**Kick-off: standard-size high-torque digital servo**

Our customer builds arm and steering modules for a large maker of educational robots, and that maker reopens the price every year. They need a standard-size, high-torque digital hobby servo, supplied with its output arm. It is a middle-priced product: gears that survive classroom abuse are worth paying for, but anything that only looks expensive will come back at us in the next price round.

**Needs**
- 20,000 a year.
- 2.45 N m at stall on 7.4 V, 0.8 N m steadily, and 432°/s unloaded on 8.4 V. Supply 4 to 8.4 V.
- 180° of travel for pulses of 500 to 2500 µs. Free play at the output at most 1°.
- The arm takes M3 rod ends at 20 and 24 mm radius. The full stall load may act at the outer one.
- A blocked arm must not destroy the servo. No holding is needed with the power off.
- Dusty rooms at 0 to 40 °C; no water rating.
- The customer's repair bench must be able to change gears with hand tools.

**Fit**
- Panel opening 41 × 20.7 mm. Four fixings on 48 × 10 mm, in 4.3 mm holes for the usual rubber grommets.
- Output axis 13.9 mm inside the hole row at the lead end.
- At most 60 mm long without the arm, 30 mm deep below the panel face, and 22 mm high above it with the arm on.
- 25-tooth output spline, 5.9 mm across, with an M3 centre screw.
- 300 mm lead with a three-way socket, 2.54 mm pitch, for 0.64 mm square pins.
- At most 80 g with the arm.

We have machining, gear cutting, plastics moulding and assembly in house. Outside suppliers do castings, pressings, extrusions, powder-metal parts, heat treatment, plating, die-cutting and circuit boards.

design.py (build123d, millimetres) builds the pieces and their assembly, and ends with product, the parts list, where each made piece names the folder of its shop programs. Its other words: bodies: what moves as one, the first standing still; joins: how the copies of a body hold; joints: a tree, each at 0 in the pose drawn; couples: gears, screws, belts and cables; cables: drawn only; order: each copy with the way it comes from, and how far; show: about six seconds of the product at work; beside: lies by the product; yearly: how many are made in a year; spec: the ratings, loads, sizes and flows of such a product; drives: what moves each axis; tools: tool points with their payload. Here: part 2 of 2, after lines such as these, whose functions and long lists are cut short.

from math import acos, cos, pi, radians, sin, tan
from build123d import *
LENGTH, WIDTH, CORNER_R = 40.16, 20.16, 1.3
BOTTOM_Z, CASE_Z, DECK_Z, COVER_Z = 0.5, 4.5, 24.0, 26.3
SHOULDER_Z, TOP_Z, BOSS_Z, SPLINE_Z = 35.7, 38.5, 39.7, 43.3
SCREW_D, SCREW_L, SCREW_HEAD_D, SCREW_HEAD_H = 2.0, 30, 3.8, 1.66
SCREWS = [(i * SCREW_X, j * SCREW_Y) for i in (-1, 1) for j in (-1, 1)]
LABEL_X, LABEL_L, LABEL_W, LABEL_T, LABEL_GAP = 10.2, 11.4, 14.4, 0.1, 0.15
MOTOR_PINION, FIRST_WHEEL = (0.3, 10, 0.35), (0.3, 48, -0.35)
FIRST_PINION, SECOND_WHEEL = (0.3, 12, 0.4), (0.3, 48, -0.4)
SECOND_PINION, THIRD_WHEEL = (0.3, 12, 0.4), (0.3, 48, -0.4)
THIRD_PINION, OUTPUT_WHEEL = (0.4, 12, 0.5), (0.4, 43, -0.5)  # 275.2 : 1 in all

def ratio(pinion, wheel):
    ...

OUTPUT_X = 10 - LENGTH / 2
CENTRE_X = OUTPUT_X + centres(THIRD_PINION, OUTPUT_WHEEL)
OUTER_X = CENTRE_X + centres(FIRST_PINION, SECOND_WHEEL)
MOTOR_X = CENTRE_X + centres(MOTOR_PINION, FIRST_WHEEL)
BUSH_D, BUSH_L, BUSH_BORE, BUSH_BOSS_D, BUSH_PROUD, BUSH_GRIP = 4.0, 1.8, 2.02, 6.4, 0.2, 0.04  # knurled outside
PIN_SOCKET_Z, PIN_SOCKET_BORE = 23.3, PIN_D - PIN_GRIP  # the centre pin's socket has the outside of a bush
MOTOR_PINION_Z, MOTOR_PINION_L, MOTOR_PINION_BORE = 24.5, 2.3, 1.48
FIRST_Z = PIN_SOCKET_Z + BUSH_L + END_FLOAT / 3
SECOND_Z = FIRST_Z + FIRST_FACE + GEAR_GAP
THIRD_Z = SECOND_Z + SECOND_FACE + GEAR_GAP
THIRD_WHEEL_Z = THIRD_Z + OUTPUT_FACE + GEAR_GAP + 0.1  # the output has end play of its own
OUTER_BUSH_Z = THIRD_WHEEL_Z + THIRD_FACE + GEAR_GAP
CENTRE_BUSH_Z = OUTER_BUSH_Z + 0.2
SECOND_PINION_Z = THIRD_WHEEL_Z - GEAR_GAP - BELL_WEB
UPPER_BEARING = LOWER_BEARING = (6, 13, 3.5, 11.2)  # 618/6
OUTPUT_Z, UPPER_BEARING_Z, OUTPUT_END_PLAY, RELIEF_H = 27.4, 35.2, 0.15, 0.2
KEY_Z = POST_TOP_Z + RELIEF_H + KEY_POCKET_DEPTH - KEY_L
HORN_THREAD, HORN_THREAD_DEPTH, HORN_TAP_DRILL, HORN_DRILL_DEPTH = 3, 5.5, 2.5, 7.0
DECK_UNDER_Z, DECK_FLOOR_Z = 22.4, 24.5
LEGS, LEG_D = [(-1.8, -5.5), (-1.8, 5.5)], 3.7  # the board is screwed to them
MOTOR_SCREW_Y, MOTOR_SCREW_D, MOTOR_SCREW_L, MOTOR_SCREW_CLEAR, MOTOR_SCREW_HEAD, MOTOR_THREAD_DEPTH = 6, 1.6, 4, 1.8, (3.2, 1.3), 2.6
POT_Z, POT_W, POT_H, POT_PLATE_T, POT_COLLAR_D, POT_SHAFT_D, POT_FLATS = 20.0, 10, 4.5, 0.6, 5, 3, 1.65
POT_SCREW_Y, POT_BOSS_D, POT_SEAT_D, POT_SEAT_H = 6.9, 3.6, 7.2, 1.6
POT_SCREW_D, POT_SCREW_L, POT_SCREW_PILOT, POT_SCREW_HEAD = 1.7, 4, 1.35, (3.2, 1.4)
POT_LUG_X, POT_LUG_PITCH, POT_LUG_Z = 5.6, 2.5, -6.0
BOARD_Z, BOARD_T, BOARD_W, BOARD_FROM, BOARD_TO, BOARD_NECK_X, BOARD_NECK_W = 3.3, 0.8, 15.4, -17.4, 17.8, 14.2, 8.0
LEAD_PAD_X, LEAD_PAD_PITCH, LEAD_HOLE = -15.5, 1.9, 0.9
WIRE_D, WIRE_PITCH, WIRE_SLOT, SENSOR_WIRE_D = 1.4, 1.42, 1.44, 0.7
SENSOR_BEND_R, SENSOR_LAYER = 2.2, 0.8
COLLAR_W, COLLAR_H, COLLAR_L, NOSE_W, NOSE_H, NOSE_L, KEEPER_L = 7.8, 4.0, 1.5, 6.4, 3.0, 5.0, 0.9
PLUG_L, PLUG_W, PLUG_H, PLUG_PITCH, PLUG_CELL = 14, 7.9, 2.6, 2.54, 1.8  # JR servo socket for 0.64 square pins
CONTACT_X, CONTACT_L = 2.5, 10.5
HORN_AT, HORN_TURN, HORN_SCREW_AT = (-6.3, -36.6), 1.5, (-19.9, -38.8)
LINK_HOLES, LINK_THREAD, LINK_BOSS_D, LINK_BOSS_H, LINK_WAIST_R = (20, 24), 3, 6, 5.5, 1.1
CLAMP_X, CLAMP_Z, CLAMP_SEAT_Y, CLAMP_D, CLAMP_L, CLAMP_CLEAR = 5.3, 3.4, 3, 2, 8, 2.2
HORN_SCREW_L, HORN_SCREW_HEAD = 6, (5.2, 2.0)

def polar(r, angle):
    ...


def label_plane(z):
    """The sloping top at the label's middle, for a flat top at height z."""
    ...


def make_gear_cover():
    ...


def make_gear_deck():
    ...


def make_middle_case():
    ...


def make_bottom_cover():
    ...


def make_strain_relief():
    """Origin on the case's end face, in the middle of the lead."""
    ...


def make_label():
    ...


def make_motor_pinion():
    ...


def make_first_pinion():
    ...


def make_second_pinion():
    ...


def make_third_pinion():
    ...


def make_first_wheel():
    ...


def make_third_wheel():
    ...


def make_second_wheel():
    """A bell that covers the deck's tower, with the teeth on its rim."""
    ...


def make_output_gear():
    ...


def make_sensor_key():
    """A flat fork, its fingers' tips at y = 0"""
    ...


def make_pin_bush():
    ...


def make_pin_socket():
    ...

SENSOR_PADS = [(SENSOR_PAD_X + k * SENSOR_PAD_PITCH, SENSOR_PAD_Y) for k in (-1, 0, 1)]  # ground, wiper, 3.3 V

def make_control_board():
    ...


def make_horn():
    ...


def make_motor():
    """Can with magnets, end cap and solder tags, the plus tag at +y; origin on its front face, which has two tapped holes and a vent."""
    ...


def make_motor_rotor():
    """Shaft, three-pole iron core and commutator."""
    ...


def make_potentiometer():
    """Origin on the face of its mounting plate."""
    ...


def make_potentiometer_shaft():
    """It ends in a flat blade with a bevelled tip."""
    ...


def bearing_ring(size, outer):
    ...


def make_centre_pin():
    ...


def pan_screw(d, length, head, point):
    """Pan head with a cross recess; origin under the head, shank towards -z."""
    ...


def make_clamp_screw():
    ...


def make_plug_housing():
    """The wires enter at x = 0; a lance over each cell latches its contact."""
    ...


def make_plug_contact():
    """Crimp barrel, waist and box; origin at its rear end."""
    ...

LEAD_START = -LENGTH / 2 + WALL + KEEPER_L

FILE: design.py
LEAD_WAY = [(LEAD_START, 0, CASE_Z, 180, 0), (-LENGTH / 2 - NOSE_L, 0, CASE_Z, 180, 0), (-35, 0, 4.5, 180, 60), (-45, 0, 4.1, 180, 70), (-58, 0, 3.3, 180, 70),
            (-72, 0, 2.4, 180, 70), (-95, 0, 1.4, 180, 25), (-115, 0, 0.75, 180, 0), (-133, -18, 0.75, 270, 0), (-133, -56, 0.75, 270, 0), (-115, -74, 0.75, 0, 0),
            (-98, -74, 0.75, 0, 0), (-80, -56, 0.75, 90, 0), (-80, -36, 0.75, 90, 0), (-98, -18, 0.9, 180, 0)]
PLUG_AT = (-108, -18)


def lead_core(k):
    """Ground (k = 1), supply (0) or signal (-1), from its pad on the board to its contact."""
    way = [["case", [LEAD_PAD_X, k * LEAD_PAD_PITCH, BOARD_Z + BOARD_T + WIRE_D / 2], [-1, -0.3 * k, 0]]]
    for x, y, z, heading, twist in LEAD_WAY:
        along, (aside, up) = polar(1, radians(heading)), polar(k * WIRE_PITCH, radians(twist))
        way.append(["case", [x + aside * along[1], y - aside * along[0], z + up], [*along, 0]])
    return way + [["case", [PLUG_AT[0] - x, PLUG_AT[1] + k * PLUG_PITCH, PLUG_H / 2], [-1, 0, 0]] for x in (0, CONTACT_X + 1.5)]


def sensor_wire(k):
    """From a lug of the potentiometer to its pad, in a loop that lets the board come out for soldering"""
    (x, y), lug_x, lug_y, lug_z = SENSOR_PADS[k], OUTPUT_X + POT_LUG_X, (k - 1) * POT_LUG_PITCH, POT_Z + POT_LUG_Z
    drop = SENSOR_BEND_R + (2 - k) * SENSOR_LAYER
    turn_y, z = lug_y + drop, lug_z - drop
    way = [([lug_x, lug_y, lug_z], [0, 0, -1]), ([lug_x, turn_y, z], [0, 1, 0]), ([(lug_x + x) / 2, turn_y + (lug_x - x) / 2, z], [-1, 0, 0]), ([x, turn_y, z], [0, -1, 0]),
           ([x, y + SENSOR_BEND_R, z], [0, -1, 0]), ([x, y, z - SENSOR_BEND_R], [0, 0, -1]), ([x, y, BOARD_Z + BOARD_T], [0, 0, -1])]
    return [["case", *point] for point in way]


if __name__ == "__main__":
    # Each pinion shows a gap to the tooth of its wheel.
    third_turn = 180 / THIRD_PINION[1]
    second_turn = 180 / SECOND_PINION[1] - third_turn * ratio(SECOND_PINION, THIRD_WHEEL)
    first_turn = 180 / FIRST_PINION[1] - (second_turn - 180) * ratio(FIRST_PINION, SECOND_WHEEL)
    motor_turn = 180 / MOTOR_PINION[1] - first_turn * ratio(MOTOR_PINION, FIRST_WHEEL)
    horn_place = Location((*HORN_AT, 0), (0, 0, HORN_TURN))
    plug_place = Location((*PLUG_AT, 0), (0, 0, 180))
    bush, contact, clamp_screw = make_pin_bush(), make_plug_contact(), make_clamp_screw()
    case_screw = pan_screw(SCREW_D, SCREW_L, (SCREW_HEAD_D, SCREW_HEAD_H), (0.4, 1.6))
    small_screw = pan_screw(POT_SCREW_D, POT_SCREW_L, POT_SCREW_HEAD, (0.3, 1.36))
    motor_screw = pan_screw(MOTOR_SCREW_D, MOTOR_SCREW_L, MOTOR_SCREW_HEAD, (1.2, 0.19))
    horn_screw = pan_screw(HORN_THREAD, HORN_SCREW_L, HORN_SCREW_HEAD, (2.3, 0.36))
    assembly = Compound(children=[
        Location((0, 0, CASE_Z)) * make_middle_case(),  # Middle case-1
        Location((0, 0, DECK_Z)) * make_gear_deck(),  # Gear deck-1
        Location((0, 0, COVER_Z)) * make_gear_cover(),  # Gear cover-1
        Location((0, 0, BOTTOM_Z)) * make_bottom_cover(),  # Bottom cover-1
        label_plane(TOP_Z - LABEL_T).location * make_label(),  # Label-1
        *[Location((x, y, SCREW_HEAD_H), (180, 0, 0)) * case_screw for x, y in SCREWS],  # Case screw
        Location((MOTOR_X, 0, DECK_UNDER_Z)) * make_motor(),  # Motor-1
        Location((MOTOR_X, 0, DECK_UNDER_Z)) * make_motor_rotor(),  # Motor rotor-1
        *[Location((MOTOR_X, y, DECK_FLOOR_Z)) * motor_screw for y in (-MOTOR_SCREW_Y, MOTOR_SCREW_Y)],  # Motor screw
        Location((MOTOR_X, 0, MOTOR_PINION_Z), (0, 0, motor_turn)) * make_motor_pinion(),  # Motor pinion-1
        Location((CENTRE_X, 0, FIRST_Z), (0, 0, first_turn)) * make_first_wheel(),  # First wheel-1
        Location((CENTRE_X, 0, FIRST_Z), (0, 0, first_turn)) * make_first_pinion(),  # First pinion-1
        Location((OUTER_X, 0, SECOND_Z), (0, 0, second_turn)) * make_second_wheel(),  # Second wheel-1
        Location((OUTER_X, 0, SECOND_PINION_Z), (0, 0, second_turn)) * make_second_pinion(),  # Second pinion-1
        Location((CENTRE_X, 0, THIRD_WHEEL_Z), (0, 0, third_turn)) * make_third_wheel(),  # Third wheel-1
        Location((CENTRE_X, 0, THIRD_Z), (0, 0, third_turn)) * make_third_pinion(),  # Third pinion-1
        Location((OUTPUT_X, 0, OUTPUT_Z)) * make_output_gear(),  # Output gear-1
        Location((OUTPUT_X, 0, KEY_Z), (90, 90, 0)) * make_sensor_key(),  # Sensor key-1
        Location((CENTRE_X, 0, PIN_SOCKET_Z)) * make_centre_pin(),  # Centre pin-1
        Location((CENTRE_X, 0, PIN_SOCKET_Z)) * make_pin_socket(),  # Pin socket-1
        Location((CENTRE_X, 0, CENTRE_BUSH_Z + BUSH_L), (180, 0, 0)) * bush,  # Pin bush-1
        Location((OUTER_X, 0, OUTER_BUSH_Z + BUSH_L), (180, 0, 0)) * bush,  # Pin bush-2
        Location((OUTPUT_X, 0, OUTPUT_Z)) * bearing_ring(LOWER_BEARING, False),  # Lower bearing inner ring-1
        Location((OUTPUT_X, 0, OUTPUT_Z)) * bearing_ring(LOWER_BEARING, True),  # Lower bearing outer ring-1
        Location((OUTPUT_X, 0, UPPER_BEARING_Z)) * bearing_ring(UPPER_BEARING, False),  # Bearing inner ring-1
        Location((OUTPUT_X, 0, UPPER_BEARING_Z)) * bearing_ring(UPPER_BEARING, True),  # Bearing outer ring-1
        Location((OUTPUT_X, 0, POT_Z)) * make_potentiometer(),  # Potentiometer-1
        Location((OUTPUT_X, 0, POT_Z)) * make_potentiometer_shaft(),  # Potentiometer shaft-1
        *[Location((OUTPUT_X, y, POT_Z - POT_PLATE_T), (180, 0, 0)) * small_screw for y in (-POT_SCREW_Y, POT_SCREW_Y)],  # Sensor screw
        Location((0, 0, BOARD_Z)) * make_control_board(),  # Control board-1
        *[Location((x, y, BOARD_Z), (180, 0, 0)) * small_screw for x, y in LEGS],  # Board screw
        Location((-LENGTH / 2, 0, CASE_Z)) * make_strain_relief(),  # Strain relief-1
        plug_place * make_plug_housing(),  # Plug housing-1
        *[plug_place * Location((CONTACT_X, k * PLUG_PITCH, PLUG_H / 2)) * contact for k in (-1, 0, 1)],  # Plug contact
        horn_place * make_horn(),  # Horn-1
        *[horn_place * Location((way * CLAMP_X, way * CLAMP_SEAT_Y, CLAMP_Z), (-90 * way, 0, 0)) * clamp_screw for way in (-1, 1)],  # Clamp screw
        Location((*HORN_SCREW_AT, HORN_SCREW_HEAD[1]), (180, 0, 0)) * horn_screw,  # Horn screw-1
    ])

MOTOR = "brushed iron-core DC motor 17 x 18, 7.4 V, 17500 rpm, stall 14 mN m at 3.9 A, two M1.6 face holes"
POT = "servo potentiometer 5 kOhm, 220 degree track, no end stops, flatted 3 mm shaft"
GEAR_STEEL = "case-hardening steel 16MnCr5"
ABOVE, BELOW = [0, 0, 1], [0, 0, -1]


def hinge(name, body, x, **more):
    return {"name": name, "type": "hinge", "on": "case", "moves": body, "at": [x, 0, THIRD_Z], "axis": ABOVE, **more}


product = {
    "name": "Digital servo, 25 kg cm, standard size",
    "yearly": 20000,
    "pieces": {
        "Middle case": {"folder": "middle_case", "material": "aluminium 6063-T6", "finish": "#08b4ee anodised aluminium"},
        "Gear deck": {"folder": "gear_deck", "material": "PA6-GF30", "finish": "#1d2331 plastic"},
        "Gear cover": {"folder": "gear_cover", "material": "PA6-GF30", "finish": "#1d2331 plastic"},
        "Bottom cover": {"folder": "bottom_cover", "material": "PA6-GF30", "finish": "#1d2331 plastic"},
        "Label": {"folder": "label", "material": "PET", "finish": "#6d7890 plastic"},
        "Strain relief": {"folder": "strain_relief", "material": "TPE", "finish": "black rubber"},
        "Motor pinion": {"folder": "motor_pinion", "material": "brass C360", "finish": "brass"},
        "First wheel": {"folder": "first_wheel", "material": "alloy steel 42CrMo4", "finish": "steel"},
        "First pinion": {"folder": "first_pinion", "material": GEAR_STEEL, "finish": "steel"},
        "Second wheel": {"folder": "second_wheel", "material": GEAR_STEEL, "finish": "steel"},
        "Second pinion": {"folder": "second_pinion", "material": GEAR_STEEL, "finish": "steel"},
        "Third wheel": {"folder": "third_wheel", "material": GEAR_STEEL, "finish": "steel"},
        "Third pinion": {"folder": "third_pinion", "material": GEAR_STEEL, "finish": "steel"},
        "Output gear": {"folder": "output_gear", "material": GEAR_STEEL, "finish": "brass"},
        "Pin bush": {"folder": "pin_bush", "material": "brass C360", "finish": "brass"},
        "Pin socket": {"folder": "pin_socket", "material": "brass C360", "finish": "brass"},
        "Sensor key": {"folder": "sensor_key", "material": "acetal (POM)", "finish": "white plastic"},
        "Control board": {"folder": "control_board", "material": "FR4", "finish": "green"},
        "Horn": {"folder": "horn", "material": "aluminium 6061-T6", "finish": "#0890d8 anodised aluminium"},
        "Motor": {"bought": MOTOR, "material": "steel", "finish": "zinc steel", "grams": 14,
                  "threads": [{"male": False, "d": MOTOR_SCREW_D, "pitch": 0.35, "from": [0, y, 0], "to": [0, y, -MOTOR_THREAD_DEPTH]} for y in (-MOTOR_SCREW_Y, MOTOR_SCREW_Y)]},
        "Motor rotor": {"bought": MOTOR, "material": "steel", "finish": "steel", "grams": 6},
        "Potentiometer": {"bought": POT, "material": "PBT-GF30", "finish": "black plastic", "grams": 1.0},
        "Potentiometer shaft": {"bought": POT, "material": "brass", "finish": "brass", "grams": 0.7},
        "Bearing inner ring": {"bought": "ball bearing 618/6 6 x 13 x 3.5", "material": "steel", "finish": "steel", "grams": 0.55},
        "Bearing outer ring": {"bought": "ball bearing 618/6 6 x 13 x 3.5", "material": "steel", "finish": "steel", "grams": 1.35},
        "Lower bearing inner ring": {"bought": "ball bearing 618/6 6 x 13 x 3.5", "material": "steel", "finish": "steel", "grams": 0.55},
        "Lower bearing outer ring": {"bought": "ball bearing 618/6 6 x 13 x 3.5", "material": "steel", "finish": "steel", "grams": 1.35},
        "Centre pin": {"bought": "hardened ground needle roller DIN 5402 2 x 13.8", "material": "bearing steel 100Cr6", "finish": "steel", "grams": 0.34},
        "Case screw": {"bought": "TAPPING 2x30", "finish": "blackened steel"},
        "Sensor screw": {"bought": "TAPPING 1.7x4"},
        "Board screw": {"bought": "TAPPING 1.7x4"},
        "Motor screw": {"bought": "ISO7045 M1.6x4"},
        "Clamp screw": {"bought": "ISO4762 M2x8", "finish": "chrome"},
        "Horn screw": {"bought": "cross-recessed small pan head screw M3 x 6", "material": "steel", "finish": "chrome", "grams": 0.6,
                       "threads": [{"male": True, "d": HORN_THREAD, "pitch": 0.5, "from": [0, 0, 0], "to": [0, 0, -HORN_SCREW_L]}]},
        "Plug housing": {"bought": "JR servo plug housing, 3 ways, 2.54 pitch", "material": "PA6", "finish": "black plastic", "grams": 0.2},
        "Plug contact": {"bought": "crimp socket contact, gilt, 2.54 pitch, 22 AWG", "material": "phosphor bronze", "finish": "gold", "grams": 0.08},
    },
    "bodies": {
        "case": ["Middle case-1"],
        "output": ["Output gear-1", "Sensor key-1", "Lower bearing outer ring-1", "Bearing inner ring-1", "Potentiometer shaft-1"],
        "third gear": ["Third wheel-1", "Third pinion-1"],
        "second gear": ["Second wheel-1", "Second pinion-1"],
        "first gear": ["First wheel-1", "First pinion-1"],
        "rotor": ["Motor rotor-1", "Motor pinion-1"],
    },
    # The potentiometer's shaft is keyed by its flats in the sensor key, and stays free to slide in it.
    "joins": [
        ["Label-1", "Gear cover-1", "glue"], ["Control board-1", "Motor-1", "solder"],
        ["Motor pinion-1", "Motor rotor-1", "press"], ["First wheel-1", "First pinion-1", "press"],
        ["Second wheel-1", "Second pinion-1", "press"], ["Third wheel-1", "Third pinion-1", "glue"],
        ["Pin socket-1", "Gear deck-1", "press"], ["Centre pin-1", "Pin socket-1", "press"], ["Pin bush-1", "Gear cover-1", "press"], ["Pin bush-2", "Gear cover-1", "press"],
        ["Lower bearing outer ring-1", "Output gear-1", "press"], ["Bearing outer ring-1", "Gear cover-1", "press"],
        ["Sensor key-1", "Output gear-1", "press"],
        *[[f"Plug contact-{k}", "Plug housing-1", "snap"] for k in (1, 2, 3)],
    ],
    "joints": [
        hinge("output", "output", OUTPUT_X, range=[-90, 90]),
        hinge("third gear", "third gear", CENTRE_X),
        hinge("second gear", "second gear", OUTER_X),
        hinge("first gear", "first gear", CENTRE_X),
        hinge("rotor", "rotor", MOTOR_X),
    ],
    "couples": [
        {"follows": "third gear", "drive": "output", "ratio": -ratio(THIRD_PINION, OUTPUT_WHEEL), "between": ["Third pinion-1", "Output gear-1"]},
        {"follows": "second gear", "drive": "third gear", "ratio": -ratio(SECOND_PINION, THIRD_WHEEL), "between": ["Second pinion-1", "Third wheel-1"]},
        {"follows": "first gear", "drive": "second gear", "ratio": -ratio(FIRST_PINION, SECOND_WHEEL), "between": ["First pinion-1", "Second wheel-1"]},
        {"follows": "rotor", "drive": "first gear", "ratio": -ratio(MOTOR_PINION, FIRST_WHEEL), "between": ["Motor pinion-1", "First wheel-1"]},
    ],
    # On 7.4 V, lead and bridge leave the motor 3.7 A and 13.3 mN m, which gives 2.45 N m down to an efficiency of 0.67; greased, the train has about 0.78.
    # On 8.4 V, 19850 rpm gives 432 degrees a second.
    "drives": [{"joint": "output", "by": ["Motor-1", "Motor rotor-1"], "rated": 0.8, "peak": 2.45, "speed": 432, "brake": False}],
    "tools": [{"on": "Output gear-1", "at": [OUTPUT_X + LINK_HOLES[1], 0, SPLINE_Z], "payload_kg": 3.4}],
    # Supply rail: 4 to 8.4 V, 3.7 A at most, from the host through the red and brown cores (22 AWG) to J1, the H-bridge Q1 to Q4 and its gate driver U3.
    # Logic rail: 3.3 V, 10 mA, from the regulator U2 to the controller U1 and the potentiometer.
    # Motor: driven by the H-bridge, which also brakes it by shorting it; its two tags are soldered into the board at M1.
    # Potentiometer: three wires to RV1, its wiper to an analogue input of the controller.
    # Command: 500 to 2500 us pulses on the yellow core. The controller limits the travel.
    # Protection: the shunt R8 limits the current to what gives 2.45 N m, on any supply. Above 1.2 A (0.8 N m) the controller sums the winding's heat, and cuts
    # the drive after 8 s of stall, or sooner if it is warm. Its own temperature sensor lies under the motor and cuts the drive at 70 C.
    # There is no holding brake, fan or stop button; the host stops it by cutting the supply.
    "cables": [
        *[{"d": WIRE_D, "finish": colour, "through": lead_core(k)} for k, colour in ((1, "#4a2530 plastic"), (0, "#c81428 plastic"), (-1, "#f5b030 plastic"))],
        *[{"d": SENSOR_WIRE_D, "finish": colour, "through": sensor_wire(k)} for k, colour in enumerate(("black plastic", "white plastic", "red plastic"))],
    ],
    "order": [
        {"put": ["Middle case-1"]},
        {"group": "deck", "steps": [
            {"put": ["Gear deck-1"]},
            {"group": "pin", "steps": [{"put": ["Pin socket-1"]}, {"put": ["Centre pin-1"], "from": ABOVE, "travel": 5}]},
            {"put": ["@pin"], "from": ABOVE, "travel": 10},
            {"put": ["Potentiometer-1", "Potentiometer shaft-1"], "from": BELOW, "travel": 30},
            {"put": ["Sensor screw-1", "Sensor screw-2"], "from": BELOW, "travel": 20},
            {"group": "motor", "steps": [{"put": ["Motor-1", "Motor rotor-1"]}, {"put": ["Motor pinion-1"], "from": ABOVE, "travel": 5}]},
            {"put": ["@motor"], "from": BELOW, "travel": 25},
            {"put": ["Motor screw-1", "Motor screw-2"], "from": ABOVE, "travel": 18}]},
        {"put": ["@deck"], "from": ABOVE, "travel": 25},
        # Teeth, bores and journals get 0.1 g of lithium PAO gear grease with PTFE, NLGI 2, for -40 to 120 C.
        {"group": "first gear", "steps": [{"put": ["First wheel-1"]}, {"put": ["First pinion-1"], "from": ABOVE, "travel": 5}]},
        {"put": ["@first gear"], "from": ABOVE, "travel": 14},
        {"group": "second gear", "steps": [{"put": ["Second wheel-1"]}, {"put": ["Second pinion-1"], "from": ABOVE, "travel": 5}]},
        {"put": ["@second gear"], "from": ABOVE, "travel": 14},
        {"group": "output gear", "steps": [
            {"put": ["Output gear-1"]},
            {"put": ["Sensor key-1"], "from": BELOW, "travel": 9},
            {"put": ["Lower bearing inner ring-1", "Lower bearing outer ring-1"], "from": BELOW, "travel": 6}]},
        # The sensor is set to its middle first. The post centres the gear before the key meets the blade, and either way round is right.
        {"put": ["@output gear"], "from": ABOVE, "travel": 14},
        {"group": "third gear", "steps": [{"put": ["Third pinion-1"]}, {"put": ["Third wheel-1"], "from": ABOVE, "travel": 5}]},
        {"put": ["@third gear"], "from": ABOVE, "travel": 18},
        {"group": "cover", "steps": [
            {"put": ["Gear cover-1"]},
            {"put": ["Pin bush-1", "Pin bush-2"], "from": BELOW, "travel": 14},
            {"put": ["Bearing inner ring-1", "Bearing outer ring-1"], "from": BELOW, "travel": 14}]},
        {"put": ["@cover"], "from": ABOVE, "travel": 20},
        # The lead is threaded through its strain relief and soldered, with the sensor's wires, before the board goes in. The tags are soldered once it is screwed down.
        {"put": ["Control board-1"], "from": BELOW, "travel": 10},
        {"put": ["Board screw-1", "Board screw-2"], "from": BELOW, "travel": 8},
        {"put": ["Strain relief-1"], "from": BELOW, "travel": 8},
        {"put": ["Bottom cover-1"], "from": BELOW, "travel": 10},
        {"put": [f"Case screw-{k}" for k in (1, 2, 3, 4)], "from": BELOW, "travel": 32},
        {"put": ["Label-1"], "from": ABOVE, "travel": 8},
        {"put": ["Plug housing-1"], "from": ABOVE, "travel": 10},
        {"put": [f"Plug contact-{k}" for k in (1, 2, 3)], "from": [1, 0, 0], "travel": 15},
        {"put": ["Horn-1"], "from": ABOVE, "travel": 10},
        {"put": ["Clamp screw-1"], "from": [*polar(1, radians(HORN_TURN - 90)), 0], "travel": 12},
        {"put": ["Clamp screw-2"], "from": [*polar(1, radians(HORN_TURN + 90)), 0], "travel": 12},
        {"put": ["Horn screw-1"], "from": ABOVE, "travel": 10},
    ],
    "beside": ["Horn-1", "Clamp screw-1", "Clamp screw-2", "Horn screw-1"],
    "show": [{"move": {"output": 90}, "seconds": 1.2}, {"move": {"output": -90}, "seconds": 2.2}, {"move": {"output": 45}, "seconds": 1.6}, {"move": {"output": 0}, "seconds": 1}],
    "spec": {
        "grams": 70,
        "volts": 7.4,
        "loads": [{"joint": "output", "newton_metres": 2.45}, {"on": "Output gear-1", "newtons": 102, "way": [0, 1, 0], "at": [OUTPUT_X, 0, SPLINE_Z]}],
    },
}
